We need a docking station for the inspection drone our customers fly. It stands outdoors with nobody around, shelters the aircraft, lets it out, takes it back and recharges it. The customers are operators with dozens of docks on remote sites, some of them on pickups. They run the docks themselves and pay for every repair, so a fitter with hand tools has to reach the usual faults, and get the drone out of a dead dock. Reckon on 3,000 a year. It's a middle to premium product: price is watched, but a wasted site visit hurts more.

The drone weighs 2.1 kg, measures 378 x 416 mm and is 213 mm high. Its feet stand within 280 x 170 mm, and it comes down within 50 mm of its mark. It charges through its belly from a ready-made module, 200 x 140 x 22 mm, which takes 48 V and gives 240 W. Its battery has to be kept between 5 and 40 °C to charge, with -30 to 50 °C outside.

Shut, the dock has to fit 720 x 850 mm of ground and 850 mm of height; open, it can be 2 m wide. Keep it under 65 kg without the drone. It should open in 10 seconds. If it opens by swinging, each moving part must hold 60 N m about its pivot with the power off: its own weight, a gust, a hand on it. Allow for 1 kPa of snow. It needs IP56, runs on 230 V and may draw 800 W. If the mains fails it must stay in contact for three hours and still let the drone in. It has to measure wind and rain on the spot and give the drone a satellite position reference. People walk past, so it must warn before it moves and be easy to stop by hand. It bolts down with M10 anchors.

The designer's answer:

**Opening around a landing drone**

The drone comes down within 50 mm of its mark, so nothing should stand above the pad while it does. That decides how the dock opens. A sliding hood needs rails about one body length beyond the pad, and those break the 720 mm shut limit. A single hood hinged at one side puts its far edge about 750 mm above the ground, right beside the drone. Two half shells on low hinges do better. With the pins at x ±287.5, z 103 and an opening of 85°, the seam edge ends at 469 mm, below the 485 mm tops of the pad's ramps. The open width is 1.76 m.

The pad could centre the drone with driven bars, but those are two more axes for the operator to repair. I use slopes of 45° instead. With half its weight on a slope and half dragging on the flat, the drone slides home as long as friction stays below tan 22.5° = 0.41. The slopes rise about 65 mm at the sides and up to 107 mm at front and rear, which covers a 50 mm miss. The seat is 300 x 190 mm between the slopes, with a flat of about 290 x 180 mm inside its hollows.

**A cover that holds 60 N m**

Each cover weighs about 5 kg. Open, its centre of mass lies about 0.33 m from the pins, which makes 16 N m. The other 44 N m allow some 85 N at the free edge.

A gear motor on the hinge line would need about 65 N m in the 40 mm between sill and cover wall, and a gearbox of that torque is nearer 60 mm across. So an electric rod pushes each cover from the middle of the body. Its lever about the hinge is 196 mm shut and 47 mm open. Holding 60 N m takes 60 / 0.047 = 1,280 N.

The motor gives 60 W at 6,000 rpm, or 0.095 N m. Through a 12:1 planetary gear and a 40:44 spur pair that is 1.26 N m at a Tr14 x 3 screw. Without friction this makes 2,640 N; at about 0.29 overall efficiency it makes 770 N, or 36 N m at the worst lever against the 16 N m of weight. The stroke of 191 mm at 22.7 mm/s takes 8.4 s. The screw's lead angle is 4.4°, less than its friction angle, so it locks itself; the motor has a spring-applied brake of 0.2 N m as well, and even without friction 1,280 N would load it with only 0.05 N m.

A peak of 65 N m puts 1,380 N through the rod. Two 7000 B angular contact bearings, back to back, take it in both directions, together with some 110 N across the screw from its gear. Both rods share one 14 mm stainless shaft, carried at y ±40. One rod at peak bends it with 27 N m, about 100 MPa, against a yield of at least 190 MPa for 303 stainless.

At the shut end the long lever would pinch hard, so the current is lowered there: to 40 N m for opening, and to 30 N m for shutting, which with 3 N m from the cover's own weight makes 61 N at the seam. Opening needs the more: snow of 1 kPa on the right roof weighs about 213 N, 144 mm inside the hinge line: 31 N m, and the cover's own weight adds about 3. By this sum it still starts to lift, with little to spare: 6 N m for frozen seals, which is to be tested.

**Shells, and what carries them**

The shells are ASA, 3.5 mm thick, moulded in their final colour. Thermoforming has cheaper tools, but gives no bosses, ribs or lugs for the hatches, and 3,000 of each shell a year can carry a mould. The mould wants draft everywhere, so the roof is a shallow dome with its crest past the seam, and the top edge of the front and rear notches leans 3°.

Plastic doesn't take the hinge and rod loads directly. A folded 4 mm aluminium stiffener holds both hinges and the rod's clevis, and hangs in the shell on eight bosses. The four outer bosses have gussets. I estimate 22 MPa there at 60 N m, against a yield of about 32 MPa at 50 °C; this is the thinnest margin in the load path. In the sun the shell gets hotter, and the margin there has to be worked out. Under each roof edge a moulded bow makes a box beam. It leaves about 15 mm over the drone.

**A wet channel and a dry bay**

The rods need slots in the side walls, so water will come in. I give them a drained channel 94 mm wide across the body. The electronics have a sealed bay in front of it, the air conditioner sits behind.

At 50 °C outside and 40 °C inside, I count 70 W through the walls (an estimated 7 W/K), about 50 W of charging loss and up to 150 W of sun. Thermoelectric coolers would need about 540 W for that, which together with 288 W for charging passes 800 W. A 300 W compressor circuit fits, at 588 W with the charger; whether it moves these 270 W and the bay's losses at 50 °C is to be tested. For frost there is a 300 W heater; holding 5 °C at -30 °C takes 35 x 7 = 245 W.

**How the pieces are made**

The frame is mostly 2 mm 5052 sheet, laser-cut and folded, which needs no tools of its own and keeps the mass down. Only tray and feet are 3 mm steel, zinced and powder-coated. The end panels are flame-retardant PC-ABS, moulded, with slotted screw holes because they grow with heat. Hinge forks, at 12,000 a year, are die-cast with drafted lugs and reamed afterwards; the leaves are sawn from an extrusion, the pins turned. Gaskets are die-cut foam, lips and gutter moulded EPDM. Motors, screws, bearings, compressor, coils, supplies, computer, sockets and switchgear are bought.

**Cables, assembly, repair**

Two leads go to each cover. They run along the hinge line for 120 to 150 mm and twist there instead of bending. Apart from the antenna's, every lead that leaves the bay parts at a sealed socket, so a unit can be changed without cutting wires.

Assembly starts on the tray: compressor, feet, condenser, rear bulkhead, deck and pipes, after which the circuit is tested and charged. Then come the front bulkhead with its electronics, both rods on their shaft, the sides, battery and supply, the end panels, the pad, and last the finished covers.

In a dead dock the fitter snaps off a hatch on each cover and undoes the two M5 screws behind it, which frees the cover from its rod. Four lids in the side walls give access inside. A whole drive is the expensive repair: the rods reach out through the side panels, so covers, pad, end panels and side panels have to come off before they lift out.

**Against the brief**

- Shut size: met, 640 x 745 x 770 mm over antenna and wind cups. Open width: met, 1.76 m.
- Mass: met on the budget, 55 kg of the 65 kg; the 59 kg with the bigger battery is too close to call; to be weighed.
- Opening: met by calculation, 8.4 s; to be timed at -30 °C.
- 60 N m without power: screw and shaft hold; the cover's bosses are to be tested.
- Snow: to be tested. I estimate 8 mm of sag against the 15 mm free.
- Landing within 50 mm: the slopes reach far enough; whether the drone always slides home, on a dusty pad too, is to be tested.
- Charging, battery temperature, IP56 and vehicle use: to be tested.
- 800 W: not shown yet, and to be tested. With a 400 W heater, the charger, 30 W of standing load and the 20 W seam wire would make 738 W before the supply's own losses, or 820 W at a usual 90%. The 300 W heater makes it 638 / 0.9 = 709 W and still covers the 245 W. Recharging even a 24 Ah battery after a mains failure, at 2.4 A and 14.4 V, would add 35 W: 673 / 0.9 = 748 W, and the cabin's fans make it 759 W. The 90% is a guess, to be measured. Both cover motors peak at 298 W more, so the controller must pause heater and charger while they run.
- Mains failure: a 12 V, 12 Ah battery holds 144 Wh, or 4.8 h at 30 W and about 4 h after losses. Met with a new, warm battery; at -30 °C a lead battery gives about half, or 2 h, which is a miss. A 24 Ah one would give 4 h there for some 4 kg more, 59 kg in all, and is to be tested. Its usual case, 166 x 175 x 125 mm, doesn't go into the 93 mm between the foot bolts and the control board's cover, nor beneath that cover; where it can stand in the bay has to be worked out. It also feeds the cover motors, which at their joint peak take 25 A before losses. Whether a cold battery still lets the drone in is to be tested; if not, the covers must move in turn.
- Wind and rain: met only while shut. The gauges ride on the right cover and lie on their side when it opens, so the reading is taken before. Is that enough, or do you want a fixed mast?
- Position reference: the antenna stands on its own arm in front, and stays put when the covers move. Its top lies about 270 mm below the roof, so its view of the sky is to be tested.
- Warning and stop: met with corner lights and a stop button; the sounder faces into the rods' channel, and how loud it is outside is to be tested. There is no safety edge; with the 40 N m of opening and the 3 N m of its own weight, a shutting cover would press with 43 / 0.266 = 162 N at the skirt. It reverses when the motor's count falls behind, but ISO 14120 allows a powered guard that does so only 150 N. Shutting lifts no snow, so the controller holds it to 30 N m, or with the weight 33 / 0.266 = 124 N; the force and the squeeze of the seals are to be tested.
- M10 anchors: met, in 24 x 12 mm slots.
- Repair with hand tools: met for getting the drone out; missed for a drive, which takes most of the dock apart. A drive must come out endwise through its side slot, with a pivot undone from there; how has to be worked out. Missed too for battery and power supply: their screws enter from beneath the tray, so the dock has to be unbolted and tipped. They need fastenings that undo from above.
- Price: not costed.

The model that follows doesn't yet have the bigger battery, the drives' new way out or the fastenings from above. All three hold up its release, because your brief asks for them.

design.py (build123d, millimetres) builds the pieces and their assembly, and ends with product, the parts list, where each made piece names the folder of its shop programs. Its other words: bodies: what moves as one, the first standing still; joins: how the copies of a body hold; joints: a tree, each at 0 in the pose drawn; stops: copies that meet at the end of a range; loops: pins that close a linkage; couples: gears, screws, belts and cables; cables: drawn only; order: each copy with the way it comes from, and how far; show: about six seconds of the product at work; carries: the load of its use; yearly: how many are made in a year; spec: the ratings, loads, sizes and flows of such a product; drives: what moves each axis. Part 1 of 5:

FILE: design.py
"""Automated drone docking station: two shell covers on low hinges, each worked by an electric rod, over a landing pad."""

import functools
import math

from build123d import *


X, Y, Z = Vector(1, 0, 0), Vector(0, 1, 0), Vector(0, 0, 1)
BOTH = (1, -1)
CUT = Mode.SUBTRACT
CLEAR = {3: 3.4, 4: 4.5, 5: 5.5, 8: 9}  # clearance holes, ISO 273
CLINCH_HOLE = {3: 4.2, 4: 5.4, 5: 6.4}
STUD_D, STANDOFF_D = 4, 7.1  # holes of self-clinching M4 studs and standoffs
GLUE_PLAY = 0.04
EDGE_BREAK = 0.3  # on the cut edges of tray, feet and sills that a hand meets; it isn't drawn
INSERT_HOLE = 5  # heat-set insert M4
PILOT = {2.9: 2.4, 3.5: 2.8}  # thread-forming screws in plastic

# Feet and frame
FOOT_H, FOOT_T, FOOT_IN, FOOT_OUT, FOOT_START, FOOT_END, FOOT_LIP = 58, 3, 138, 276, 123, 277, 39
TRAY_T, TRAY_X, TRAY_SIDE, TRAY_END = 3, 270, 54, 34
FLOOR = FOOT_H + TRAY_T
RAIL_X, RAIL_W, RAIL_H, RAIL_L = 150, 20, 12, 240
SHEET = 2  # bulkheads, side panels and brackets
CHANNEL, CHANNEL_TOP, CHANNEL_LIP = 47, 348, 27  # the drained channel in which the drive rods swing
BULKHEAD = CHANNEL + SHEET
SIDE_X, SIDE_Y, SIDE_LIP, BODY_TOP = TRAY_X + SHEET, 274.5, 27, 362
SLOT_W, SLOT_LOW, SLOT_HIGH = 88, 124, 346  # way of the rod and the cover lead
SLOT, LEAD_Y, LEAD_Z = [(-SLOT_W / 2, SLOT_LOW, 8), (SLOT_W / 2, SLOT_LOW, 8), (SLOT_W / 2, SLOT_HIGH, 8), (-SLOT_W / 2, SLOT_HIGH, 8)], -39, (139, 131)
SILL_T, SILL_Y, SILL_TOP, SILL_SCREW_Z = 4, 258, 116, 78
SILL_SCREW_Y = (-161, -100, -40, 80, 160)
BODY_X, BODY_Y = SIDE_X + SILL_T, 283
ACCESS_Y, ACCESS_Z, ACCESS, ACCESS_LAP, ACCESS_LID_T, ACCESS_GAP = 161, 189, (142, 110), 14, 3, 2  # service openings in the side panels
FOAM_T = {"access": 3, "panel": 8, "pad": 5, "door": 5, "mast": 2, "deck": 6, "cabin": 10, "seam": 2}  # gaskets; hard stops hold their squeeze at 25 to 40%
INTAKE_W, INTAKE_PITCH, INTAKE_Y = 10, 14, 80  # slots in the floor, 270 cm2 in all
INTAKES = ((-88, 14, 110), (-246, 6, 135), (220, 3, 135))  # x of the first slot, number, length

# Front and rear panel
PANEL_WALL, PANEL_DEPTH, PANEL_SCREW_X, PANEL_SCREW_Z = 3, 24, 258, (124, 210, 295)
PANEL_FILLET = PANEL_WALL / 2
PANEL_BOSS, PANEL_WELL, PANEL_SLOT = (16, 14), (11.8, 9.8), (6.6, 5)  # long across x: the panels grow with heat
EAVES, EAVES_SCREW_X, EAVES_SCREW_Z = 24, (-200, -86, 86, 200), 340  # along the gasket's top run, behind the pad's skirt
TRIM_SCREW_X, TRIM_Z = (-156, -52, 52, 156), 76.5  # along its bottom run, behind the trim strip
TRIM, TRIM_T, RIVET_Y, RIVET_Z, RIVET_D = (530, 13), 1, 267, 92, 4
FIELD_Y, FIELD_X, FIELD_LOW, FIELD_HIGH = BODY_Y + 6, 243, 91, 327
FIELD = [(-201, FIELD_LOW, 14), (201, FIELD_LOW, 14), (FIELD_X, 133, 14), (FIELD_X, 271, 14), (191, FIELD_HIGH, 14), (-191, FIELD_HIGH, 14), (-FIELD_X, 271, 14), (-FIELD_X, 133, 14)]
RECESS_TOP, RECESS_DEPTH, RECESS_DRAFT = 208, 48, 2
RECESS = [(-197, 99, 12), (-25, 99, 12), (-25, RECESS_TOP, 16), (-234, RECESS_TOP, 16), (-234, 136, 12)]  # 2 further from the field's edge
SOCKET_X, SOCKET_IN, SOCKET_D = (-198, -139, -80), 23, 20
STOP_X, STOP_Z, STOP_HOLE, STOP_COLLAR, STOP_TRAVEL, GUARD_T = -167, 290, 22.3, 8, 4, 2
PLATE_X, PLATE_Z, PLATE_W, PLATE_H, PLATE_T, KEY_PITCH = -93, 290, 94, 48, 2.5, 58
BAY, FACIA_T, FACIA_FILLET = (33, 163, 208, 260), 2.5, 1.3  # sunk field of the facia behind the door
BAY_DEPTH, POCKET, POCKET_DEPTH = 10, (143, 170, 201, 253), 24
MODULE, SWITCH_X, SWITCH_Z = 18, 41, 223  # DIN 43880 modules
DIN_Y = 220  # EN 60715 rail 35 x 7.5 stands on this plane
DOOR_X, DOOR_Y, DOOR_R, DOOR_WALL, DOOR_OPEN = 10, FIELD_Y + 7.5, 5.5, 3, 100
DOOR_FACE, DOOR_GAP, DOOR_RIB, DOOR_TONGUE = DOOR_Y + DOOR_R, 3.2, (1.8, 6.5), (1.6, 2.2)
DOOR = [(15, 94, 5), (200, 94, 14), (241, 135, 14), (241, 270, 14), (190, 324, 14), (15, 324, 5)]
DOOR_BEAD, DOOR_LUG_T, DOOR_PIN_SEAT, DOOR_GRID = (104, 314), 4.4, 3.1, 31
LOUVRE = (-178, 102, 178, 246)  # condenser outlet in the rear panel

# Positioning antenna
ANTENNA_Y, ANTENNA_R, ANTENNA_SEAM, ANTENNA_TOP, DISH_R, DISH_LOW = 373, 68.5, 346, 367, 62, 332
ANTENNA_LUG_R, ANTENNA_SEAL_R = 70, 65.5
ARM_LEFT, ARM_RIGHT, ARM_TIP, ARM_LOW, ROOT_LOW, ROOT_T = -43, -1, 396, 311, 283, 7
ROOT_PLATE, ROOT_PLATE_T = (-48, 240, 28, 322.5), 5

# Landing pad
PAD_WALL, SKIRT_X, SKIRT_Y, SKIRT_LOW, SKIRT_TOP = 3.5, 281, 288, 335, 369
TIER_X, TIER_Y, TIER_TOP, TIER_LEAN, GABLE_TOP, GABLE_X = 264, 262, 418, 7, 440, 215
PAD_EDGE, PAD_FILLET, RIDGE_FILLET, SEAT_FILLET = 8, 2, 4, 12
PAD_BOSS, PAD_BOSS_TOP = (52, 60, 8), 410
RAMP_TOP, RAMP_FOOT, RAMP_SHOULDER, RAMP_Y, RAMP_LEAN = 485, 238, 138, 228, 20
SEAT_X, SEAT_Y, SEAT_Z, SLOPE = 150, 95, 378, 45  # the aircraft's seat; its slopes are steeper than twice the angle of friction
RIDGE_X, RIDGE_Y, RIDGE_TOP, RIDGE_LEAN = 221, 165, 443, 30  # carry the side slopes on to 65 from the seat
PAD_WELL, PAD_WELL_X = (46, 20, 9), 269  # its floor leaves the washer 2 each way
PAD_SCREW_X, PAD_HOLE, PAD_WASHER_T, DRAIN_X, DRAIN_Y, VENT_X, VENT_Y = 256, 8, 1.6, 128, 36, 98, 145
RIM_SEAL_Z, RIM_SEAL_L, RIM_SEAL_WALL, RAMP_COVER_T = 352, 489, 2, 1.5

# Covers
HINGE_X, HINGE_Y, HINGE_Z, COVER_OPEN, COVER_STOP = 287.5, 222, 103, 85, 88
COVER_X, COVER_Y, COVER_WALL, COVER_EDGE, COVER_DRAFT = 320, 302.3, 3.5, 14, 0.6
ROOF_TOP, ROOF_R, ROOF_CREST = 640, 3600, -73  # the crest lies past the seam, so that the whole roof has draft
SEAM, SEAM_GAP, SEAM_KNEE, SEAM_POINT = 33, 1.5, 484, 427
NOTCH = [(41, 358, 8), (191, 350, 16), (245, 297, 16), (245, 101, 8)]  # its top edge leans 3 degrees, since the mould shuts along it
COVER_LOW = 93
HATCH_T, HATCH_LEDGE, HATCH_GAP, HATCH_LUG = 2, 3, 0.4, 6
HOOK_W, HOOK_T, HOOK_L, BARB = 10, 1.2, 2.6, 0.8
HINGE_HATCH, MIDDLE_HATCH = (66, 38, 115.5), (64, 45, 331.5)  # width, height, height of the middle
LENS_Y, LENS_Z, LENS_W, LENS_H, BEVEL = 284, 465, 16, 53, 589  # the upright bevel is the plane x + y = BEVEL
STIFFENER_X, STIFFENER_T, STIFFENER_Y, STIFFENER_TOP, STIFFENER_EDGE = 303, 4, 255, 355, 286.5
STIFFENER_SEAL_T, STIFFENER_END, SEAL_PRESS = 4, STIFFENER_Y - 2 * STIFFENER_T - 3, 1
OUTER_BOSSES = ((232, 170), (232, 328))  # y and z of the bosses that carry the open cover
GUSSET_T, GUSSET_FLAT, GUSSET_REACH, GUSSET_FAN = 2.1, 6, 28, 45
LINER_T, LINER_DEPTH, LINER_FILLET = 3, 32, 1.5
LINER = [(66, 359, 3), (189, 357, 16), (248, 299, 16), (248, 106, 5), (282, 102, 5), (282, 535, 14), (216, 591, 14), (50, 604, 5), (50, 372, 3)]
LINER_PAN = [(56, 373, 9), (276, 373, 9), (276, 530, 12), (213, 585, 12), (56, 597, 9)]
LINER_VENTS = ((70, 388), (204, 398))
BOW, BOW_DEPTH, BOW_DRAFT, BOW_BRIM, BOW_VENT_Y = (44, 542, 12), 26, 5, 12, 245
BOW_X = (22, 85)  # in the right and the left cover, each beside the gutter
GUIDE_Z, BUMPER_Z, BUMPER_SCREW_X, BUMPER_PITCH = 498, 514, 73, 32
LIP_Z, LIP_L, LIP_DAM_T = 522.5, 165, 2
KNUCKLE_R, LEAF_W, FORK_W, FORK_GAP, LUG_T, PIN_D, BUSH_D = 9, 28, 54, 30.4, 6.4, 10, 12
FORK_LOW, FORK_NOTCH, FORK_WEB = -26, -10.5, 2
FORK_SCREW_Y, FORK_SCREW_Z, LEAF_SCREW_Y, LEAF_SCREW_Z = 16, -18, 7.5, 18

# Wind and rain gauge
MAST_X, MAST_Y, MAST_D, MAST_FLAT, MAST_H, MAST_WALL, MAST_FILLET = 236, 47, 43, 17, 93, 2.5, 1.3
MAST_FLANGE, MAST_PCD, MAST_SEAT, MAST_FLANGE_T, MAST_FOOT_D = 72, 58, 1.3, 3, 7.2
CAMERA_Z, CAMERA_D, LAMP_Z, LAMP_D = 70, 16, 46, 18
CUP_Z, CUP_ARM, CUP_R, CUP_DEPTH, CUP_WALL, ROTOR_TURN = 122, 41, 21, 21, 1.4, 13
WIND_SHAFT_D, WIND_BEARING_D, WIND_BEARING_W, WIND_SPAN = 4, 9, 4, 18  # 684 bearings
RAIN_X, RAIN_Y, RAIN_R, RAIN_H = 212, -70, 70, 6

# Drive rod: stations along it from the pivot
PIVOT_Z, PIVOT_D, ROD_Y, EYE_X, EYE_Z = 185, 14, 5.1, 284, 318
ROD_SHUT = math.hypot(EYE_X, EYE_Z - PIVOT_Z)
ROD_ANGLE = math.degrees(math.atan2(EYE_Z - PIVOT_Z, EYE_X))
GEAR_MODULE, WHEEL_TEETH, PINION_TEETH, GEAR_W, BACKLASH = 1, 44, 40, 8, 0.12
CENTRES = GEAR_MODULE * (WHEEL_TEETH + PINION_TEETH) / 2
CASE_AT, GEAR_AT, PLATE_AT, HOUSING_AT, TUBE_AT, NUT_AT, ROD_AT, NOSE_AT = 15, 27.5, 38, 43, 62, 64, 80, 293
CASE_TAP, HOUSING_TAP = 8.3, 9
CASE_HALF, CASE_WALL, CASE_FLOOR, CASE_SCREW, CASE_EYE_R, PIVOT_BUSH_D, PIVOT_BUSH_L = 27, 2.5, 4, 21, 13, 16, 10
BEARING_BORE, BEARING_D, BEARING_W = 10, 26, 8  # 7000 B, a pair back to back
HOUSING_D, HOUSING_PCD, HOUSING_L, HOUSING_LIP = 45, 36, 31, 21
MOTOR_D, MOTOR_L, MOTOR_PILOT, MOTOR_PCD, MOTOR_SHAFT, MOTOR_FLAT = 36, 127, 22, 28, 8, 3.5
SCREW_D, SCREW_LEAD, SCREW_END, NUT_L, KEY_W = 14, 3, 276, 28, 3
TUBE_D, TUBE_BORE, ROD_D, ROD_BORE, ROD_THREAD, EYE_THREAD, EYE_STUD, EYE_NECK = 30, 26, 20, 15, 12, 16, 19, 12
ROD_L = round(ROD_SHUT - EYE_NECK - ROD_AT, 1)
NOSE_HEAD, NOSE_SPIGOT, NOSE_THREAD, ROD_CHAMFER, WIPER_D, WIPER_W = 8.5, 8, 27, 0.7, 26, 4
CLEVIS_T, CLEVIS_GAP, CLEVIS_SCREW_Z, CLEVIS_PILOT_D, CLEVIS_PILOT_Y, CLEVIS_RING = 7, 21.9, (1, 17), 7, 12, 1.5
SADDLE_W, SADDLE_L, SADDLE_LOW, SADDLE_SCREW = 28, 14, -22, (8.5, -15)
PIN_PLAY, PIN_END, PIN_CHAMFER = 0.04, 3.5, 0.6

# Equipment
BATTERY, BATTERY_AT, STRAP_W, CUSHION_T, CUSHION_SQUEEZE = (151, 98, 95), (-156, -136), 40, 4, 0.7
SUPPLY, SUPPLY_AT = (250, 112, 41), (85, -131)
COMPUTER, COMPUTER_AT = (144, 110, 35), (175, 270)
BACKUP, BACKUP_AT = (150, 75, 35), (150, 160)
INVERTER, INVERTER_AT = (140, 100, 36), (-165, 150)
CHARGER, CHARGER_EAR_T, EAR, EAR_T = (200, 140, 22), 2.5, 13, 2
BOARD, BOARD_AT, BOARD_CORNER, BOARD_HOLE_IN, BOARD_LIFT, BOARD_ROOM = (140, 124, 1.6), (-180, 250), 3, 5, 10, 48
BOARD_MIDDLE = -12  # y of the outline's middle
PLUGS = {"supply": (58, -24), "right drive": (58, 0), "left drive": (58, 24), "stop": (-8, -65), "right cover": (-8, -41), "left cover": (-36, -41),
         "flood": (12, 41), "service": (-8, 41), "computer": (-28, 41), "climate": (-47, 41), "cabin": (-28, -65), "sounder": (-46, -65)}
HUB, HUB_Y, HUB_Z, RADIO_Z = (16, 50, 30), 120, 410, 490  # in each cover
LEAD_D, LEAD_RISE_X, LEAD_RISE_Y, LEAD_CLAMP_X, LEAD_CLAMP_Y, LEAD_CLAMP_Z = (5, 4), 313.5, (112, 128), 294, (160, 190), 146
ENTRY_X, ENTRY_Z, ENTRY_D, ENTRY_BACK, ENTRY_PLUG = (-76, -49, -22, 22, 49, 76), 322, 16, 14, 33  # sealed sockets in the bay's wall and roof
TOP_ENTRIES = {"inverter": (-30, -165), "charger": (30, -175), "camera": (8, -222), "climate": (-225, -150), "cabin": (90, -192)}
SOUNDER_AT, SOUNDER_L, PROBE, CABIN_PROBE_AT, OUTSIDE_PROBE_AT = (-45, 135), 18, (40, 16, 10), (165, 175), (-125, 110)
WASHER_T = {4: 0.8, 5: 1, 8: 1}
DECK_Z, DECK_END = 256, 271.5
DECK_TOP = DECK_Z + SHEET
COMPRESSOR_AT, COMPRESSOR_R, MOUNT_R, ACCUMULATOR_AT, ACCUMULATOR_R = (150, 130), 42, 40, (199, 102), 16
CONDENSER, CONDENSER_Y, DRIER_X, DRIER_D = (360, 30, DECK_Z - FLOOR), 237, 211, 22
FAN, FAN_T, FAN_PITCH, FAN_X, FAN_Z = 120, 38, 105, (-84, 38), 170
SHROUD, SHROUD_BRIM = (316, 152, 25), 21
EVAPORATOR, HEATER, CABIN_FAN = (40, 140, 80), (20, 140, 80), (38, 80, 80)
EVAPORATOR_X, HEATER_X, CABIN_FAN_X, HOOD_Y = 90, 42, -10, 160
HOOD, HOOD_H, HOOD_WALL = (-146, 75, 114, 245), 92, 8
DUCT_X, DUCT_Z, DUCT_D, DUCT_BORE, DUCT_L, DUCT_FAN_L = -70, DECK_TOP + 25.5, 50, 46, 150, 25
PORT_L, PORT_DEPTH, RING_L, PIPE_BEND, PIPE_WALL, VALVE_D = 14, 10, 8, 16, 0.8, 10
HOSE_AT, HOSE_D, HOSE_BORE, HOSE_LOW, NIPPLE_L = (80, 142), 7.5, 5, 50, 16
HOT_Z, COLD_Z, DRIER_Z, HOT_LOW, COLD_LOW, LOOP_X, LOOP_W, RISER_X = 215, 185, (100, 150), 88, 118, 238, 44, 258
CONDENSER_PORT_X, EVAPORATOR_PORT_X = CONDENSER[0] / 2 + PORT_L, EVAPORATOR_X + EVAPORATOR[0] / 2 + PORT_L
HOT_Y, COLD_Y = (CONDENSER_Y - 2 * LOOP_W, CONDENSER_Y - LOOP_W), (ACCUMULATOR_AT[1], 150)
# Each pipe: its corners from mouth to mouth, and its diameter. The compressor's two hang in loops, which let it move on its mounts.
DISCHARGE = ([(204, HOT_Y[0], HOT_Z), (LOOP_X, HOT_Y[0], HOT_Z), (LOOP_X, HOT_Y[0], HOT_LOW), (LOOP_X, HOT_Y[1], HOT_LOW), (LOOP_X, HOT_Y[1], HOT_Z),
              (LOOP_X, CONDENSER_Y, HOT_Z), (CONDENSER_PORT_X, CONDENSER_Y, HOT_Z)], 6)
LIQUID = ([(233, CONDENSER_Y, DRIER_Z[1]), (RISER_X, CONDENSER_Y, DRIER_Z[1]), (RISER_X, 200, 292), (EVAPORATOR_PORT_X, 200, 292)], 6)
SUCTION = ([(ACCUMULATOR_AT[0] + ACCUMULATOR_R + PORT_L, COLD_Y[0], COLD_Z), (RISER_X, COLD_Y[0], COLD_Z), (RISER_X, COLD_Y[0], COLD_LOW), (RISER_X, COLD_Y[1], COLD_LOW),
            (RISER_X, COLD_Y[1], 312), (EVAPORATOR_PORT_X, COLD_Y[1], 312)], 8)
PORTS = {
    "Compressor": [(DISCHARGE[0][0], DISCHARGE[1]), (SUCTION[0][0], SUCTION[1])],
    "Condenser": [(DISCHARGE[0][-1], DISCHARGE[1]), ((CONDENSER_PORT_X, CONDENSER_Y, DRIER_Z[0]), LIQUID[1])],
    "Filter drier": [(LIQUID[0][0], LIQUID[1])],
    "Evaporator": [(LIQUID[0][-1], LIQUID[1]), (SUCTION[0][-1], SUCTION[1])],
}


# Sketch and feature helpers


def tan(degrees):
    return math.tan(math.radians(degrees))


def toward(degrees):
    """The unit vector at that angle from x toward y."""
    return Vector(math.cos(math.radians(degrees)), math.sin(math.radians(degrees)))


def rect(x0, y0, x1, y1, r=0):
    return [(x0, y0, r), (x1, y0, r), (x1, y1, r), (x0, y1, r)]


def centred(w, h, r=0, x=0, y=0):
    return rect(x - w / 2, y - h / 2, x + w / 2, y + h / 2, r)


def outline(corners, inset=0.0):
    """A face in XY through corners (x, y) or (x, y, radius), set in by inset."""
    turning = sum(a[0] * b[1] - a[1] * b[0] for a, b in zip(corners, [*corners[1:], corners[0]]))
    corners = corners if turning > 0 else corners[::-1]
    points, arcs = [Vector(c[0], c[1]) for c in corners], []
    for k, corner in enumerate(corners):
        into, out = (points[k] - points[k - 1]).normalized(), (points[(k + 1) % len(points)] - points[k]).normalized()
        side = math.copysign(1, into.cross(out).Z)
        inward, half = Z.cross(into + out).normalized(), math.acos(max(-1, min(1, into.dot(out)))) / 2
        tip = points[k] + inward * (inset / math.cos(half))
        r = max(corner[2] - side * inset, 0.3) if len(corner) > 2 and corner[2] else 0
        arcs.append((tip - into * r * math.tan(half), tip + inward * side * r * (1 / math.cos(half) - 1), tip + out * r * math.tan(half)))
    edges = []
    for k, (start, middle, end) in enumerate(arcs):
        if (start - arcs[k - 1][2]).length > 1e-6:
            edges.append(Edge.make_line(arcs[k - 1][2], start))
        if (end - start).length > 1e-6:
            edges.append(Edge.make_three_point_arc(start, middle, end))
    return Face(Wire(edges))


def at_x(x):
    """Sketch plane (y, z); its normal is +x."""
    return Plane.YZ.offset(x)


def at_y(y):
    """Sketch plane (x, z); its normal is -y."""
    return Plane.XZ.offset(-y)


def at_z(z):
    return Plane.XY.offset(z)


def prism(corners, plane, depth, draft=0.0, inset=0.0, mode=Mode.ADD):
    """Extrudes an outline from the plane; with draft it narrows as it goes."""
    if draft < 0:
        return prism(corners, plane.offset(depth), -depth, -draft, inset + abs(depth) * tan(draft), mode)
    face = plane * outline(corners, inset)
    return extrude(face if depth > 0 else -face, abs(depth), taper=draft, mode=mode)


def prisms(outlines, plane, depth, draft=0.0, mode=Mode.ADD):
    """A pattern of extrusions as one feature."""
    faces = [plane * outline(corners) for corners in outlines]
    extrude([face if depth > 0 else -face for face in faces], abs(depth), taper=draft, mode=mode)


def turned(profile, mode=Mode.ADD):
    """Revolves a profile of (radius, z) about Z."""
    return revolve(Plane.XZ * outline(profile), Axis.Z, mode=mode)


def site(point, way):
    """A place whose z looks along way: a screw's head stands that way."""
    return Location(Plane(Vector(point), z_dir=Vector(way)))


def sunk(sites, depth):
    return [s * Pos(0, 0, -depth) for s in sites]


def on_washers(sites, size=4):
    return sunk(sites, -WASHER_T[size])


def behind(sites, grip):
    """The nuts' places on the far side of the grip."""
    return [s * Rot(180, 0, 0) for s in sunk(sites, grip)]


def rounds(sites, d, length, draft=0.0, mode=Mode.ADD):
    """Round features along each site's z (against it, if length is negative), narrowing by draft."""
    tip = d / 2 - abs(length) * tan(draft)
    plane = Plane(origin=(0, 0, 0), z_dir=Z * math.copysign(1, length))
    solid = Solid.make_cone(d / 2, tip, abs(length), plane) if draft else Solid.make_cylinder(d / 2, abs(length), plane)
    add([s * solid for s in sites], mode=mode)


def holes(sites, d, depth, draft=0.0):
    rounds(sites, d, -depth, draft, CUT)


def countersinks(sites, size):
    """ISO 10642 heads."""
    holes(sites, 2.24 * size, (2.24 * size - CLEAR[size]) / 2 + 0.1, 45)


def ring(count, r, start=0.0, z=0.0, way=Z):
    return [site(toward(start + 360 * k / count) * r + Z * z, way) for k in range(count)]


def flange(start, end, out, up, reach, t):
    """A square bend of inside radius t on the edge start-end of a plate's outer face; it turns from out to up, and reaches so far from that face."""
    section = outline([(0, 0), (2 * t, 0, 2 * t), (2 * t, reach), (t, reach), (t, t, t), (0, t)])
    run = Vector(end) - Vector(start)
    extrude(Plane(Vector(start), x_dir=out, z_dir=out.cross(up)) * section, run.length, dir=run)


def bends(corners, r):
    """For each inner corner of a run: where its bend starts and ends, and the headings there."""
    points = [Vector(corner) for corner in corners]
    heads = [(b - a).normalized() for a, b in zip(points, points[1:])]
    reach = [r * tan(into.get_angle(out) / 2) for into, out in zip(heads, heads[1:])]
    return [(point - into * t, point + out * t, into, out) for point, into, out, t in zip(points[1:], heads, heads[1:], reach)]


def faceted(facets, inset=0.0):
    """The convex solid behind all facets (point, outward normal), each set in by inset."""
    solid = Solid.make_box(2000, 2000, 2000, Plane((-1000, -1000, -1000)))
    for point, normal in facets:
        normal = Vector(normal).normalized()
        solid = solid.split(Plane(Vector(point) - normal * inset, z_dir=normal), keep=Keep.BOTTOM)
    return solid


def fore_and_aft(facets):
    return [((x, s * y, z), (nx, s * ny, nz)) for (x, y, z), (nx, ny, nz) in facets for s in BOTH]


def left_and_right(facets):
    return [((s * x, y, z), (s * nx, ny, nz)) for (x, y, z), (nx, ny, nz) in facets for s in BOTH]


def grown(core, r):
    """The convex core with a skin of r all round, which rounds every edge."""
    return core.solid().offset_3d(None, r, kind=Kind.ARC)


def creases(part, inside=True):
    """The sharp edges of its inside corners, or of its outside ones."""
    met, sharp = {}, ShapeList()
    for face in part.faces():
        for edge in face.edges():
            if edge in met:
                first, other = met[edge].normal_at(edge @ 0.5), face.normal_at(edge @ 0.5)
                if first.get_angle(other) > 3 and (other.cross(first).dot(edge % 0.5) < 0) == inside:
                    sharp.append(edge)
            met[edge] = face
    return sharp


def level(axis, *heights):
    """Picks the edges that lie all along at one of these heights."""
    return lambda edge: any(all(abs((edge @ u).dot(axis) - height) < 0.01 for u in (0, 0.5, 1)) for height in heights)


def mirrored(part, about):
    with BuildPart() as other:
        add(part.mirror(about))
    return other.part


# Places. The right side is drawn; the left one is the same, turned half round.

HERE = Location()
SIDES = [HERE, Rot(0, 0, 180)]
CORNERS = [(1, 1), (1, -1), (-1, -1), (-1, 1)]


def twice(places):
    return [side * place for side in SIDES for place in places]


def on_roof(x, y):
    """The place on the right cover's roof above x, y, with z square to the roof."""
    ray = Vector(x - ROOF_CREST, y, math.sqrt(ROOF_R**2 - (x - ROOF_CREST) ** 2 - y**2))
    return Location(Plane(Vector(x, y, ROOF_TOP - ROOF_R + ray.Z), x_dir=Y.cross(ray), z_dir=ray))


def on_face(x, z, y=-FIELD_Y):
    """A place on an upright face that looks forward; its own y is up."""
    return Location(Plane((x, y, z), x_dir=X, z_dir=-Y))


def unit_screws(size, inset=12):
    """The tapped holes in the back of a boxed unit."""
    return [(sx * (size[0] / 2 - inset), sy * (size[1] / 2 - inset)) for sx, sy in CORNERS]


def ear_holes(size):
    """The holes in the two ears of a unit that hangs on studs."""
    return [Pos(sx * (size[0] / 2 + EAR - 6), sy * (size[1] / 2 - 12)) for sx, sy in CORNERS]


def through(place, spots, t):
    """Screws that come up through a sheet of thickness t into a unit standing at place."""
    return behind([place * Pos(*spot) for spot in spots], t)


FOOT_BOLTS = [site((sx * x, sy * y, FLOOR), Z) for sx, sy in CORNERS for x, y in ((118, 200), (225, 253))]
RAIL_SCREWS = twice([site((RAIL_X, s * 63, FOOT_H - RAIL_H), -Z) for s in BOTH])
SILL_SCREWS = twice([site((BODY_X, y, SILL_SCREW_Z), X) for y in SILL_SCREW_Y])
SIDE_SCREWS = twice([site((SIDE_X, s * 63, z), X) for s in BOTH for z in (150, 300)])
LID_SCREWS = [site((sx * 200, sy * 63, CHANNEL_TOP + SHEET), Z) for sx, sy in CORNERS]
PANEL_SCREWS = twice([site((s * PANEL_SCREW_X, -SIDE_Y - PANEL_WALL, z), -Y) for s in BOTH for z in PANEL_SCREW_Z])
TRIM_SCREWS = [site((x, -SIDE_Y - PANEL_WALL, TRIM_Z), -Y) for x in TRIM_SCREW_X]
EAVES_SCREWS = [site((x, -SIDE_Y - PANEL_WALL, EAVES_SCREW_Z), -Y) for x in EAVES_SCREW_X]
END_SCREWS = PANEL_SCREWS + TRIM_SCREWS + EAVES_SCREWS
RIM_RIVETS = [site((sx * BODY_X, sy * RIVET_Y, RIVET_Z), X * sx) for sy in (-1, 1) for sx in BOTH]
ACCESSES = twice([Location(at_x(SIDE_X)) * Pos(s * ACCESS_Y, ACCESS_Z) for s in BOTH])
ACCESS_LID = (ACCESS[0] + 2 * ACCESS_LAP, ACCESS[1] + 2 * ACCESS_LAP)
ACCESS_HOLES = [Pos(*spot) for spot in unit_screws(ACCESS_LID, 8)]
ACCESS_STANDOFFS = sunk([place * hole for place in ACCESSES for hole in ACCESS_HOLES], SHEET)
PAD_SCREWS = twice([site((PAD_SCREW_X, y, SKIRT_TOP), Z) for y in (-170, 0, 170)])
HINGES = twice([Pos(HINGE_X, s * HINGE_Y, HINGE_Z) for s in BOTH])
FORK_BACK, FORK_T, LEAF_BACK, LEAF_T = BODY_X - HINGE_X, 7, STIFFENER_X - HINGE_X, 8
FORK_HOLES = [site((FORK_BACK + FORK_T, s * FORK_SCREW_Y, FORK_SCREW_Z), X) for s in BOTH]
LEAF_HOLES = [site((LEAF_BACK, s * LEAF_SCREW_Y, LEAF_SCREW_Z), X) for s in BOTH]
FORK_SCREWS = [hinge * hole for hinge in HINGES for hole in FORK_HOLES]
LEAF_SCREWS = sunk([hinge * hole for hinge in HINGES for hole in LEAF_HOLES], -STIFFENER_T)
CLEVISES = twice([Pos(EYE_X, ROD_Y, EYE_Z)])
CLEVIS_BACK = STIFFENER_X - EYE_X
CLEVIS_HOLES = [site((CLEVIS_BACK, 0, z), X) for z in CLEVIS_SCREW_Z]
CLEVIS_PILOTS = [site((CLEVIS_BACK, s * CLEVIS_PILOT_Y, sum(CLEVIS_SCREW_Z) / 2), X) for s in BOTH]
CLEVIS_SCREWS = sunk([clevis * hole for clevis in CLEVISES for hole in CLEVIS_HOLES], -STIFFENER_T)
STIFFENER_SCREWS = twice([site((STIFFENER_X, s * y, z), -X) for s in BOTH for y, z in ((170, 118), *OUTER_BOSSES, (58, 328))])
COVER_INSERTS = sunk(STIFFENER_SCREWS, STIFFENER_T)
HINGE_HATCHES = twice([Location(at_x(COVER_X)) * Pos(s * HINGE_Y, HINGE_HATCH[2]) for s in BOTH])
MIDDLE_HATCHES = twice([Location(at_x(COVER_X)) * Pos(0, MIDDLE_HATCH[2])])
LENSES = twice([Pos(BEVEL - LENS_Y, s * LENS_Y, LENS_Z) * Rot(90 - 90 * s, 0, 0) for s in BOTH])
# The inner faces of a cover's front and rear wall, with x along the wall
FRONT_WALL = Pos(0, COVER_WALL - COVER_Y, 0) * Rot(0, 0, COVER_DRAFT)
REAR_WALL = Pos(0, COVER_Y - COVER_WALL, 0) * Rot(0, 0, -COVER_DRAFT)


def on_walls(side, z, lift=0.0):
    """Places for a piece that is symmetric about the height z, on a cover's two end walls; its y looks inward."""
    return [side * FRONT_WALL * Pos(0, lift, z), side * REAR_WALL * Pos(0, -lift, z) * Rot(180, 0, 0)]


BUMPERS, GUIDES = on_walls(SIDES[0], BUMPER_Z, LINER_DEPTH), on_walls(SIDES[1], GUIDE_Z, LINER_DEPTH)
BUMPER_T, BUMPER_SLEEVE, GUIDE_T = 8, (5, 3.6, 7), 3
BUMPER_HOLES = [site((BUMPER_SCREW_X, 0, s * BUMPER_PITCH / 2), Y) for s in BOTH]
MAST_ROOF, RAIN_ROOF = on_roof(MAST_X, MAST_Y), on_roof(RAIN_X, RAIN_Y)
BOWS = sunk([side * on_roof(x, 0) for side, x in zip(SIDES, BOW_X)], COVER_WALL)
MAST = Pos(MAST_ROOF.position)
MAST_TILT = MAST.inverse() * MAST_ROOF
MAST_HOLES = ring(3, MAST_PCD / 2, 0)
MAST_SCREWS = sunk([MAST_ROOF * hole for hole in MAST_HOLES], -MAST_SEAT - MAST_FLANGE_T)
MAST_BACKING = MAST_ROOF * Pos(0, 0, -COVER_WALL - 0.2 - SHEET)
MAST_EYES = [site((-MAST_FLAT, 0, z), -X) for z in (CAMERA_Z, LAMP_Z)]
RODS = twice([Pos(0, ROD_Y, PIVOT_Z) * Rot(0, 90 - ROD_ANGLE, 0)])  # z along the rod, x toward the motor
CASE_HOLES = [site((x, s * CASE_SCREW, 0), Z) for x in (-CASE_SCREW, CENTRES + CASE_SCREW) for s in BOTH]
HOUSING_HOLES = ring(4, HOUSING_PCD / 2, 45, way=-Z)
MOTOR_HOLES = ring(4, MOTOR_PCD / 2, 45, way=-Z)
PLATE_VENT = site((23, 20, 0), -Z)
PINION_HUB = 7.5
PINION = Pos(CENTRES, 0, GEAR_AT) * Rot(0, 0, 180 / PINION_TEETH)
PINION_SCREW = site((MOTOR_FLAT + 5, 0, -PINION_HUB / 2), X)


def on_rods(station, places=(HERE,)):
    return [rod * Pos(0, 0, station) * place for rod in RODS for place in places]


ON_Y = Rot(-90, 0, 0)  # lays a round piece along y
PIVOT = Pos(0, 0, PIVOT_Z) * ON_Y
HINGE_PIN_CLIP, CLEVIS_PIN_CLIP = FORK_GAP / 2 + LUG_T + 0.2, CLEVIS_GAP / 2 + LUG_T + 0.2
PIVOT_R, PIVOT_END, SADDLE_Y = (PIVOT_D - PIN_PLAY) / 2, CHANNEL - 0.5, CHANNEL - SADDLE_L / 2
SADDLES = twice([Pos(0, SADDLE_Y, PIVOT_Z)])
SADDLE_HOLES = [site((s * SADDLE_SCREW[0], SADDLE_L / 2, SADDLE_SCREW[1]), Y) for s in BOTH]
SADDLE_SCREWS = sunk([saddle * hole for saddle in SADDLES for hole in SADDLE_HOLES], -SHEET)
PIVOT_SCREWS = sunk(SADDLES, -PIVOT_R)
SPACER_START = ROD_Y + PIVOT_BUSH_L / 2 + 0.2
SPACER_D, SPACER_BORE, SPACER_L = 18, 15, CHANNEL - SADDLE_L - 0.5 - SPACER_START


def ends(places, z):
    """Both ends of pins that lie along their z, looking outward."""
    return [place * turn * Pos(0, 0, z) for place in places for turn in (HERE, Rot(180, 0, 0))]


SOCKETS = [Pos(x, -FIELD_Y, RECESS_TOP) * Rot(-RECESS_DRAFT, 0, 0) * Pos(0, SOCKET_IN, 0) for x in SOCKET_X]  # z up, on the recess's ceiling
STOP = on_face(STOP_X, STOP_Z)
SERVICE = on_face(PLATE_X, PLATE_Z)
SERVICE_KEYS = [Pos(s * KEY_PITCH / 2, 0) for s in BOTH]
SERVICE_HOLES = [Pos(s * (PLATE_W / 2 - 7), 7 - PLATE_H / 2, PLATE_T) for s in BOTH]
SERVICE_PORT = on_face(160, 192, POCKET_DEPTH - FIELD_Y)
FACIA_PILOTS = [on_face(x, z) for x in (53, 178) for z in (114, 304)]
DOOR_INSERTS = [on_face(220, z) for z in (148, 272)]
DOOR_SCREWS = sunk(DOOR_INSERTS, -3)
DOOR_PINS = [site((DOOR_X, -DOOR_Y, z + s * (DOOR_LUG_T + 0.5)), Z * s) for z, s in zip(DOOR_BEAD, (-1, 1))]
ANTENNA = Pos(0, -ANTENNA_Y, ANTENNA_SEAM)
DOME_HOLES = ring(6, ANTENNA_LUG_R, 0, way=-Z)
ROOT_HOLES = [site((x, -FIELD_Y, z), Y) for x, z in ((-33, 296), (-11, 313))]
ROOT_VENT, ROOT_LEAD = site((-11, -FIELD_Y, 298), Y), site((-29, -FIELD_Y, 313), Y)
PAD_CAMERA = site((0, -170, SEAT_Z + (170 - SEAT_Y) * tan(SLOPE)), (0, tan(SLOPE), 1))
CHARGER_PLACE = Pos(0, 0, SEAT_Z - PAD_WALL)
CHARGER_EARS = [site((sx * 70, sy * 80, -12), -Z) for sx, sy in CORNERS]
DRAINS = twice([Pos(DRAIN_X, DRAIN_Y, SEAT_Z)])  # they empty beside the drives
SUPPLY_PLACE, BATTERY_PLACE = Pos(*SUPPLY_AT, FLOOR), Pos(*BATTERY_AT, FLOOR)
COMPUTER_PLACE, BACKUP_PLACE = on_face(*COMPUTER_AT, -BULKHEAD), on_face(*BACKUP_AT, -BULKHEAD)
INVERTER_PLACE = SIDES[1] * on_face(-INVERTER_AT[0], INVERTER_AT[1], -BULKHEAD)
BOARD_BASE = on_face(*BOARD_AT, -BULKHEAD)
BOARD_PLACE = BOARD_BASE * Pos(0, 0, BOARD_LIFT - SHEET)
BOARD_HOLES = [(x, y + BOARD_MIDDLE) for x, y in unit_screws(BOARD, BOARD_HOLE_IN)]
BOARD_COVER = BOARD_BASE * Pos(0, BOARD_MIDDLE)
STANDOFFS = [BOARD_BASE * Pos(*spot, -SHEET) for spot in BOARD_HOLES]
BOARD_COVER_HOLES = [Pos(0, s * (BOARD[1] / 2 + 20), SHEET) for s in BOTH]
STRAP_HOLES = [Pos(s * (BATTERY[0] / 2 + 18), 0, SHEET) for s in BOTH]
BRACKET_X, BRACKET_T, BRACKET_LIP, BRACKET_EARTH = (25, 145), 4, 22, (112, 114)
STRAP_NUTS, BRACKET_FEET = [BATTERY_PLACE * hole for hole in STRAP_HOLES], [site((x, -DIN_Y - 16, FLOOR + BRACKET_T), Z) for x in (42, 84)]
DIN_SCREWS = [on_face(x, SWITCH_Z, -DIN_Y - 1) for x in (48, 122)]
ENTRIES = [on_face(x, ENTRY_Z, -BULKHEAD) for x in ENTRY_X] + [site((x, y, CHANNEL_TOP - SHEET), -Z) for x, y in TOP_ENTRIES.values()]
SOUNDER = on_face(*SOUNDER_AT, -BULKHEAD)
BAY_VENT = Pos(150, -150, CHANNEL_TOP)
COMPRESSOR_PLACE, CONDENSER_PLACE = Pos(*COMPRESSOR_AT, FLOOR), Pos(0, CONDENSER_Y, FLOOR)
COMPRESSOR_MOUNTS = [tuple(toward(a) * MOUNT_R)[:2] for a in (90, 210, 330)]
CONDENSER_FEET = [(s * 70, 0) for s in BOTH]
SHROUD_PLACE = on_face(0, FAN_Z, CONDENSER_Y - CONDENSER[1] / 2)
SHROUD_HOLES = [Pos(sx * (SHROUD[0] / 2 + 13), sy * 55, SHEET) for sx, sy in CORNERS]
SHROUD_SCREWS = [SHROUD_PLACE * hole for hole in SHROUD_HOLES]
FAN_SEATS = [Pos(x, 0, SHROUD[2] + SHEET) for x in FAN_X]
FANS = [SHROUD_PLACE * seat for seat in FAN_SEATS]
# Service valves of the low and the high side, which face the right rear access lid, and the pressure switch
TAPS = [site((ACCUMULATOR_AT[0] + ACCUMULATOR_R + 4, ACCUMULATOR_AT[1], HOT_Z), X), *[site((COMPRESSOR_AT[0] + s * (COMPRESSOR_R + 4), COMPRESSOR_AT[1], 165), X * s) for s in BOTH]]
DECK_WEEPS = [site((s * 215, 262, DECK_TOP), Z) for s in BOTH]
FAN_HOLES = [Pos(s * FAN_PITCH / 2, s * FAN_PITCH / 2, FAN_T) for s in BOTH]
DECK_UNITS = [Pos(x, HOOD_Y, DECK_TOP) for x in (EVAPORATOR_X, HEATER_X, CABIN_FAN_X)]
DECK_FEET = [(0, s * 34) for s in BOTH]
DECK_SCREWS = [site((x, CHANNEL, DECK_Z - 14), -Y) for x in (-200, 40, 200)]
DECK_TOP_SCREWS = [site((s * 165, CONDENSER_Y, DECK_TOP), Z) for s in BOTH]
DECK_GROMMET = site((-200, 130, DECK_TOP), Z)
DUCT = site((DUCT_X, HOOD[1] + HOOD_WALL, DUCT_Z), Y)
NIPPLE = Pos(*HOSE_AT, DECK_TOP)
SIDE_EARTH = (255, 200)
# Earth: the inlet's own stud, the common one, and those of bulkhead, side panels and switchgear bracket, each on a bare, masked spot.
# On each lie a serrated washer and a lug for every wire, turned by these angles; a lug's tail points along its x.
EARTHS = [Pos(235, -215, FLOOR), Pos(235, -100, FLOOR), on_face(235, 100, -BULKHEAD) * Rot(0, 0, -90),
          *[Location(Plane((s * TRAY_X, -SIDE_EARTH[0], SIDE_EARTH[1]), x_dir=-Z, z_dir=X * -s)) for s in BOTH], on_face(*BRACKET_EARTH, -DIN_Y)]
LUG_TURNS, EARTH_LUG_T, EARTH_STUD_L = ((0,), (-90, 0, 180, 90, -135), (0, 70, -70), (0,), (0,), (0,)), 1, 16
EARTH_LUGS = [stud * Pos(0, 0, WASHER_T[4] + k * EARTH_LUG_T) * Rot(0, 0, turn) for stud, turns in zip(EARTHS, LUG_TURNS) for k, turn in enumerate(turns)]
FLOOR_SCREWS = through(SUPPLY_PLACE, unit_screws(SUPPLY, 22), TRAY_T) + through(COMPRESSOR_PLACE, COMPRESSOR_MOUNTS, TRAY_T) + through(CONDENSER_PLACE, CONDENSER_FEET, TRAY_T)
EARS = [place * hole for place, size in ((COMPUTER_PLACE, COMPUTER), (BACKUP_PLACE, BACKUP), (INVERTER_PLACE, INVERTER)) for hole in ear_holes(size)]
DECK_UNIT_SCREWS = [screw for place in DECK_UNITS for screw in through(place, DECK_FEET, SHEET)]
FLOOR_SCREWS += behind(STRAP_NUTS, SHEET + TRAY_T) + behind(BRACKET_FEET, BRACKET_T + TRAY_T)
BOARD_COVER_SCREWS = [BOARD_COVER * hole for hole in BOARD_COVER_HOLES]


# Feet and frame


def make_foot():
    t = FOOT_T
    web, end, top = FOOT_IN + 2 * t, FOOT_END - 2 * t, FOOT_H - 2 * t
    with BuildPart() as foot:
        prism([(web, FOOT_START), (FOOT_OUT, FOOT_START, 8), (FOOT_OUT, end), (web, end)], at_z(0), t)
        flange((web, FOOT_START, 0), (web, end - t, 0), -X, Z, top, t)
        flange((FOOT_IN + t, FOOT_START, top), (FOOT_IN + t, end - t, top), Z, -X, FOOT_LIP, t)
        flange((web + t, end, 0), (FOOT_OUT, end, 0), Y, Z, top, t)
        flange((web + t, FOOT_END, top), (FOOT_OUT - 8, FOOT_END, top), Z, -Y, FOOT_LIP, t)
        prism(rect(FOOT_IN, 3 * t, web + t, top - t), at_y(FOOT_END), t)
        # Slots for the vehicle mount
        prism(centred(20, 13, 6.5, 157, 29), at_y(FOOT_END), t, mode=CUT)
        prism(centred(20, 13, 6.5, 253, 29), at_x(FOOT_IN), t, mode=CUT)
        # Knock-outs for the site's conduits; 26 high so that they clear the bends
        for y in (171, 224):
            for s in BOTH:
                cut = [(2, 13), (12, 13), (12, -13), (2, -13), (2, -10), (9, -10), (9, 10), (2, 10)]
                prism([(y + s * u, 29 + v) for u, v in cut], at_x(FOOT_IN), t, mode=CUT)
        holes([site((FOOT_IN, 143, z), -X) for z in (23, 36)], 4, t)
        # Slots for M10 anchors
        for y in (155, 225):
            prism(centred(24, 12, 6, 235, y), at_z(0), t, mode=CUT)
        holes(sunk(FOOT_BOLTS[:2], TRAY_T), CLEAR[8], t)
        # The driver's way to a screw of the supply and one of the battery's strap
        rounds([Pos(abs(FLOOR_SCREWS[k].position.X), -FLOOR_SCREWS[k].position.Y) for k in (1, 10)], 14, t, mode=CUT)
    return foot.part


def make_mirrored_foot():
    return mirrored(make_foot(), Plane.XZ)


def make_base_tray():
    t = TRAY_T
    x, y = TRAY_X - 2 * t, SIDE_Y - 2 * t
    with BuildPart() as tray:
        prism(centred(2 * x, 2 * y), at_z(FOOT_H), t)
        for s in BOTH:
            flange((s * x, 5 - y, FOOT_H), (s * x, y - 5, FOOT_H), X * s, Z, TRAY_SIDE, t)
            flange((20 - x, s * y, FOOT_H), (x - 20, s * y, FOOT_H), Y * s, Z, TRAY_END, t)
        holes(FOOT_BOLTS, CLEAR[8], t)
        holes(sunk(RAIL_SCREWS, RAIL_H), CLEAR[5], t)
        holes(FLOOR_SCREWS, CLEAR[4], t)
        holes(sunk(TRIM_SCREWS, PANEL_WALL), CLINCH_HOLE[4], t)
        holes(EARTHS[:2], STUD_D, t)
        holes(sunk(SILL_SCREWS, SILL_T + SHEET) + sunk(FORK_SCREWS, FORK_T + SILL_T + SHEET), CLINCH_HOLE[5], t)
        # Drains of the rod channel and intake of the condenser
        holes([site((drain, 0, FLOOR), Z) for drain in (-230, -90, 90, 230)], 12, t)
        prisms([centred(INTAKE_W, length, 4, first + INTAKE_PITCH * k, INTAKE_Y + length / 2) for first, count, length in INTAKES for k in range(count)], at_z(FOOT_H), t, mode=CUT)
    return tray.part


RAIL_HOLES = [site((0, screw.position.Y, 0), -Z) for screw in RAIL_SCREWS[:2]]


def make_base_rail():
    with BuildPart() as rail:
        Box(RAIL_W, RAIL_L, RAIL_H, align=(Align.CENTER, Align.CENTER, Align.MIN))
        holes(RAIL_HOLES, CLEAR[5], RAIL_H)
        countersinks(RAIL_HOLES, 5)
    return rail.part


def bulkhead(s):
    """A wall of the rod channel, behind (s = 1) or before it"""
    t = SHEET
    x, y, low, high, shoulder = TRAY_X - 2 * t, s * CHANNEL, FLOOR + 2 * t, CHANNEL_TOP - 2 * t, FOOT_H + TRAY_SIDE + 6
    with BuildPart() as wall:
        prism(rect(-x, low, x, high), at_y(y), -s * t)
        flange((6 - x, y, low), (x - 6, y, low), -Z, Y * s, CHANNEL_LIP, t)
        flange((6 - x, y, high), (x - 6, y, high), Z, Y * s, CHANNEL_LIP, t)
        for side in BOTH:
            flange((side * x, y, shoulder), (side * x, y, high - 4), X * side, Y * s, CHANNEL_LIP, t)
        holes(sunk(RAIL_SCREWS, RAIL_H + TRAY_T), CLINCH_HOLE[5], t)
        holes(sunk(SIDE_SCREWS + LID_SCREWS, t), CLINCH_HOLE[4], t)
        holes(SADDLE_SCREWS[:2] if s > 0 else SADDLE_SCREWS[2:], CLEAR[5], t)
        holes([site((DUCT_X, y, DUCT_Z), -Y * s)], DUCT_D + 0.4, t)
    return wall.part

def make_front_bulkhead(drilled=True):
    """Back and top of the electronics bay; its eaves carry the front panel's gasket."""
    t = SHEET
    x, front, eaves = TRAY_X - 0.5, 2 * t - SIDE_Y, SIDE_X - SIDE_LIP - 0.5
    with BuildPart() as wall:
        add(bulkhead(-1))
        prism(rect(-x, front, x, -CHANNEL - 8), at_z(CHANNEL_TOP), -t)
        flange((-eaves, front, CHANNEL_TOP), (eaves, front, CHANNEL_TOP), -Y, -Z, EAVES, t)
        holes(sunk(LID_SCREWS, t), CLINCH_HOLE[4], t)
        holes(EARS[:8] + EARTHS[2:3], STUD_D, t)
        holes([BAY_VENT], DUCT_BORE + 0.3, t)
        holes(sunk(STANDOFFS, -SHEET), CLINCH_HOLE[3], SHEET)
        holes(sunk(BOARD_COVER_SCREWS, SHEET), CLINCH_HOLE[4], SHEET)
        holes([*ENTRIES, SOUNDER], ENTRY_D + 0.3, SHEET)
        if drilled:
            holes(sunk(EAVES_SCREWS, PANEL_WALL), CLINCH_HOLE[4], t)
    return wall.part


def make_rear_bulkhead():
    with BuildPart() as wall:
        add(bulkhead(1))
        holes(DECK_SCREWS, CLEAR[4], SHEET)
        holes(EARS[8:], STUD_D, SHEET)
    return wall.part


def make_channel_lid():
    # Ties the bulkheads, and keeps the wet channel from the cabin
    with BuildPart() as lid:
        prism(centred(2 * TRAY_X - 0.6, 2 * (CHANNEL + CHANNEL_LIP), 4), at_z(CHANNEL_TOP), SHEET)
        holes(LID_SCREWS, CLEAR[4], SHEET)
        holes(sunk(DRAINS, SEAT_Z - CHANNEL_TOP - SHEET), 14, SHEET)
    return lid.part


def make_side_panel(drilled=True):
    t = SHEET
    y, top = SIDE_Y - 2 * t, BODY_TOP - 2 * t
    with BuildPart() as panel:
        prism(rect(-y, FLOOR, y, top), at_x(TRAY_X), t)
        flange((SIDE_X, 1 - PANEL_RIM, top), (SIDE_X, PANEL_RIM - 1, top), Z, -X, SIDE_LIP, t)
        for s in BOTH:
            flange((SIDE_X, s * y, FLOOR), (SIDE_X, s * y, top - 4), Y * s, -X, SIDE_LIP, t)
        prisms([SLOT, *[centred(*ACCESS, 15, s * ACCESS_Y, ACCESS_Z) for s in BOTH]], at_x(TRAY_X), t, mode=CUT)
        rounds(ACCESS_STANDOFFS, STANDOFF_D, t, mode=CUT)
        holes([site((SIDE_X, s * SIDE_EARTH[0], SIDE_EARTH[1]), X) for s in BOTH], STUD_D, t)  # the front one takes the earth stud
        holes(sunk(SILL_SCREWS, SILL_T) + sunk(FORK_SCREWS, FORK_T + SILL_T), CLEAR[5], t)
        holes(SIDE_SCREWS, CLEAR[4], t)
        holes(sunk(PANEL_SCREWS, PANEL_WALL) + sunk(PAD_SCREWS, SKIRT_TOP - BODY_TOP), CLINCH_HOLE[4], t)
        if drilled:
            holes(sunk(RIM_RIVETS[::2], SILL_T), RIVET_D, t)
    return panel.part


def make_access_lid():
    with BuildPart() as lid:
        prism(centred(*ACCESS_LID, 8), at_z(0), ACCESS_LID_T)
        rounds(ACCESS_HOLES, CLEAR[4] + 0.5, ACCESS_LID_T, mode=CUT)
    return lid.part


def make_access_gasket():
    t = FOAM_T["access"]
    with BuildPart() as gasket:
        prism(centred(*ACCESS_LID, 8), at_z(0), t)
        prism(centred(*ACCESS, 15), at_z(0), t, mode=CUT)
        rounds(ACCESS_HOLES, STANDOFF_D, t, mode=CUT)
    return gasket.part


def make_seam_sealant():
    """Beads along the bay's laps, and plugs in its corner reliefs, drawn square"""
    lip, bead, low, top, post = CHANNEL + CHANNEL_LIP, 5, FOOT_H + TRAY_SIDE, CHANNEL_TOP, SIDE_X - SIDE_LIP
    edge, back, front = TRAY_X - bead, -CHANNEL, bead - SIDE_Y
    runs = [
        (0, back + 3, back - 4, FLOOR, FLOOR + bead), (edge - 7, back + 3, back - 7, FLOOR, FLOOR + bead + 2), (edge - 3, back + 2, back - 7, FLOOR, low + 10), (edge - 1, back, -lip - bead, low - 2, low + 10),
        (edge, 1 - lip, -lip - bead, low, top), (edge - 9, back, -lip - bead, top - 12, top), (edge, back, front, top - 6, top), (edge, back, front, low - 2, low + 4),
        (edge - 3, front + 8, -SIDE_Y, FLOOR, low + 4), (post - 4, front + 4, -SIDE_Y, FOOT_H, FLOOR + bead), (post - 4, front + 4, -SIDE_Y, top - 8, top),
    ]
    with BuildPart() as sealant:
        for s in BOTH:
            for x, y0, y1, z0, z1 in runs:
                prism(rect(s * x, y0, s * TRAY_X, y1), at_z(z0), z1 - z0)
            for z0, z1 in ((FOOT_H, FOOT_H + TRAY_END), (top - EAVES, top)):
                prism(rect(s * (post - 4), front, s * (post + 4), -SIDE_Y), at_z(z0), z1 - z0)
        add([make_base_tray(), make_front_bulkhead(), *[side * make_side_panel() for side in SIDES]], mode=CUT)
    return Part([sealant.solids().sort_by(SortBy.VOLUME)[-1]])


def make_sill():
    with BuildPart() as sill:
        prism(rect(-SILL_Y, FLOOR, SILL_Y, SILL_TOP, 2), at_x(SIDE_X), SILL_T)
        holes(SILL_SCREWS + sunk(FORK_SCREWS, FORK_T), CLEAR[5], SILL_T)
        countersinks(SILL_SCREWS, 5)
    return sill.part


def hat(span, height, width, brim, spots, d=CLEAR[4]):
    """A top hat of sheet on z = 0, span wide and height high inside, across x."""
    t = SHEET
    with BuildPart() as piece:
        prism(centred(span - 2 * t, width), at_z(height), t)
        for s in BOTH:
            x = s * (span / 2 - t)
            flange((x, -width / 2, height + t), (x, width / 2, height + t), X * s, -Z, height - t, t)
            flange((s * span / 2, -width / 2, 2 * t), (s * span / 2, width / 2, 2 * t), -Z, X * s, brim, t)
        holes(spots, d, t)
    return piece.part


def make_battery_strap():
    # Its two tongues keep the battery from sliding out
    t, cushion = SHEET, CUSHION_T - CUSHION_SQUEEZE
    top, y = BATTERY[2] + cushion, BATTERY[1] / 2 + 0.5
    with BuildPart() as strap:
        add(hat(BATTERY[0] + 2 * cushion, top, STRAP_W, 25, STRAP_HOLES, CLINCH_HOLE[4]))
        prism(centred(STRAP_W, 2 * y - 2 * t), at_z(top), t)
        for s in BOTH:
            flange((-STRAP_W / 2, s * (y - t), top + t), (STRAP_W / 2, s * (y - t), top + t), Y * s, -Z, 18, t)
    return strap.part


def make_battery_cushion():
    with BuildPart() as cushion:
        prism(centred(BATTERY[2] - 20, STRAP_W - 4, 3), at_z(0), CUSHION_T)
    return cushion.part


def make_board_cover():
    return hat(BOARD[1] + 10, BOARD_ROOM, BOARD[0] + 4, 24, [Rot(0, 0, -90) * hole for hole in BOARD_COVER_HOLES])


def make_switchgear_bracket():
    # Holds the rail behind the door
    t = BRACKET_T
    left, right, low, top = BRACKET_X[0] + 2 * t, BRACKET_X[1] - 2 * t, FLOOR + 2 * t, SWITCH_Z + 25
    with BuildPart() as bracket:
        prism(rect(left, low, right, top), at_y(t - DIN_Y), t)
        flange((left + 3, t - DIN_Y, low), (right - 3, t - DIN_Y, low), -Z, -Y, 28, t)
        for x, way in ((left, -X), (right, X)):
            flange((x, -DIN_Y, low + 18), (x, -DIN_Y, top), way, Y, BRACKET_LIP, t)
        holes(sunk(DIN_SCREWS, 1) + BRACKET_FEET, CLINCH_HOLE[4], t)
        holes(EARTHS[5:], STUD_D, t)
    return bracket.part


# Air conditioner


def pipe_run(pipe):
    """Its corners, with both ends as deep in their sockets as they go."""
    first, *corners, last = (Vector(corner) for corner in pipe[0])
    return [first - X * PORT_DEPTH, *corners, last - X * PORT_DEPTH]


def bent_pipe(pipe):
    corners = pipe_run(pipe)
    with BuildPart() as tube:
        with BuildLine():
            here = corners[0]
            for start, end, into, _ in bends(corners, PIPE_BEND):
                Line(here, start)
                TangentArc(start, end, tangent=into)
                here = end
            Line(here, corners[-1])
        with BuildSketch(Plane(corners[0], z_dir=X)):
            Circle(pipe[1] / 2)
            Circle(pipe[1] / 2 - PIPE_WALL, mode=CUT)
        sweep()
    return tube.part


def make_discharge_pipe():
    return bent_pipe(DISCHARGE)


def make_liquid_pipe():
    return bent_pipe(LIQUID)


def make_suction_pipe():
    return bent_pipe(SUCTION)


def make_fan_shroud():
    """Spreads both fans' air over all of the coil that lies before the louvre."""
    t, (w, h, depth) = SHEET, SHROUD
    with BuildPart() as shroud:
        add(hat(w, depth, h - 2 * t, SHROUD_BRIM, SHROUD_HOLES))
        for s in BOTH:
            x, y = w / 2 - t - 3, s * (h / 2 - t)
            flange((-x, y, depth + t), (x, y, depth + t), Y * s, -Z, depth + t - 0.5, t)
        holes(FAN_SEATS, FAN - 5, t)
        holes(sunk([seat * hole for seat in FAN_SEATS for hole in FAN_HOLES], FAN_T), CLINCH_HOLE[4], t)
    return shroud.part


def deck_plan(front, over):
    """The deck's outline, which follows side panels, posts and rear panel; over takes it nearer to them."""
    x, clear = TRAY_X - 3 + over, CHANNEL + CHANNEL_LIP + 1
    wall, post, field = TRAY_X - 0.5 + over, SIDE_X - SIDE_LIP - 4 + over, FIELD_X - 5 + over
    end, panel, back = DECK_END + over, BODY_Y - PANEL_WALL - 0.5 + over, FIELD_Y - PANEL_WALL - 0.5 + over
    half = [(x, front), (x, clear), (wall, clear), (wall, end, 3), (post, end), (post, panel), (field, panel), (field, back, 2)]
    return [*half, *[(-u, *rest) for u, *rest in half[::-1]]]


def riser_slots(z, play):
    """Open toward the side, from which the liquid and the suction pipe are slid in."""
    slots = []
    for (*_, low, high, _), d in (LIQUID, SUCTION):
        y = low[1] + (high[1] - low[1]) * (z - low[2]) / (high[2] - low[2])
        slots.append(centred(40, d + play, (d + play) / 2 - 0.5, RISER_X - (d + play) / 2 + 20, y))
    return slots


def make_cooling_deck():
    """Parts the outside air, below, from the cabin's air; rain that falls through the pad's vents leaves by two weep holes."""
    t = SHEET
    x, front = TRAY_X - 3, BULKHEAD + 2 * t
    with BuildPart() as deck:
        prism(deck_plan(front, 0), at_z(DECK_Z), t)
        flange((8 - x, front, DECK_TOP), (x - 8, front, DECK_TOP), -Y, -Z, 26, t)
        prisms(riser_slots(DECK_Z + t / 2, 3), at_z(DECK_Z), t, mode=CUT)
        holes(sunk(DECK_SCREWS, t), CLINCH_HOLE[4], t)
        holes(DECK_UNIT_SCREWS + DECK_TOP_SCREWS, CLEAR[4], t)
        holes([DECK_GROMMET], 25, t)
        holes([NIPPLE], HOSE_D + 1.5, t)
        holes(DECK_WEEPS, 6, t)
    return deck.part
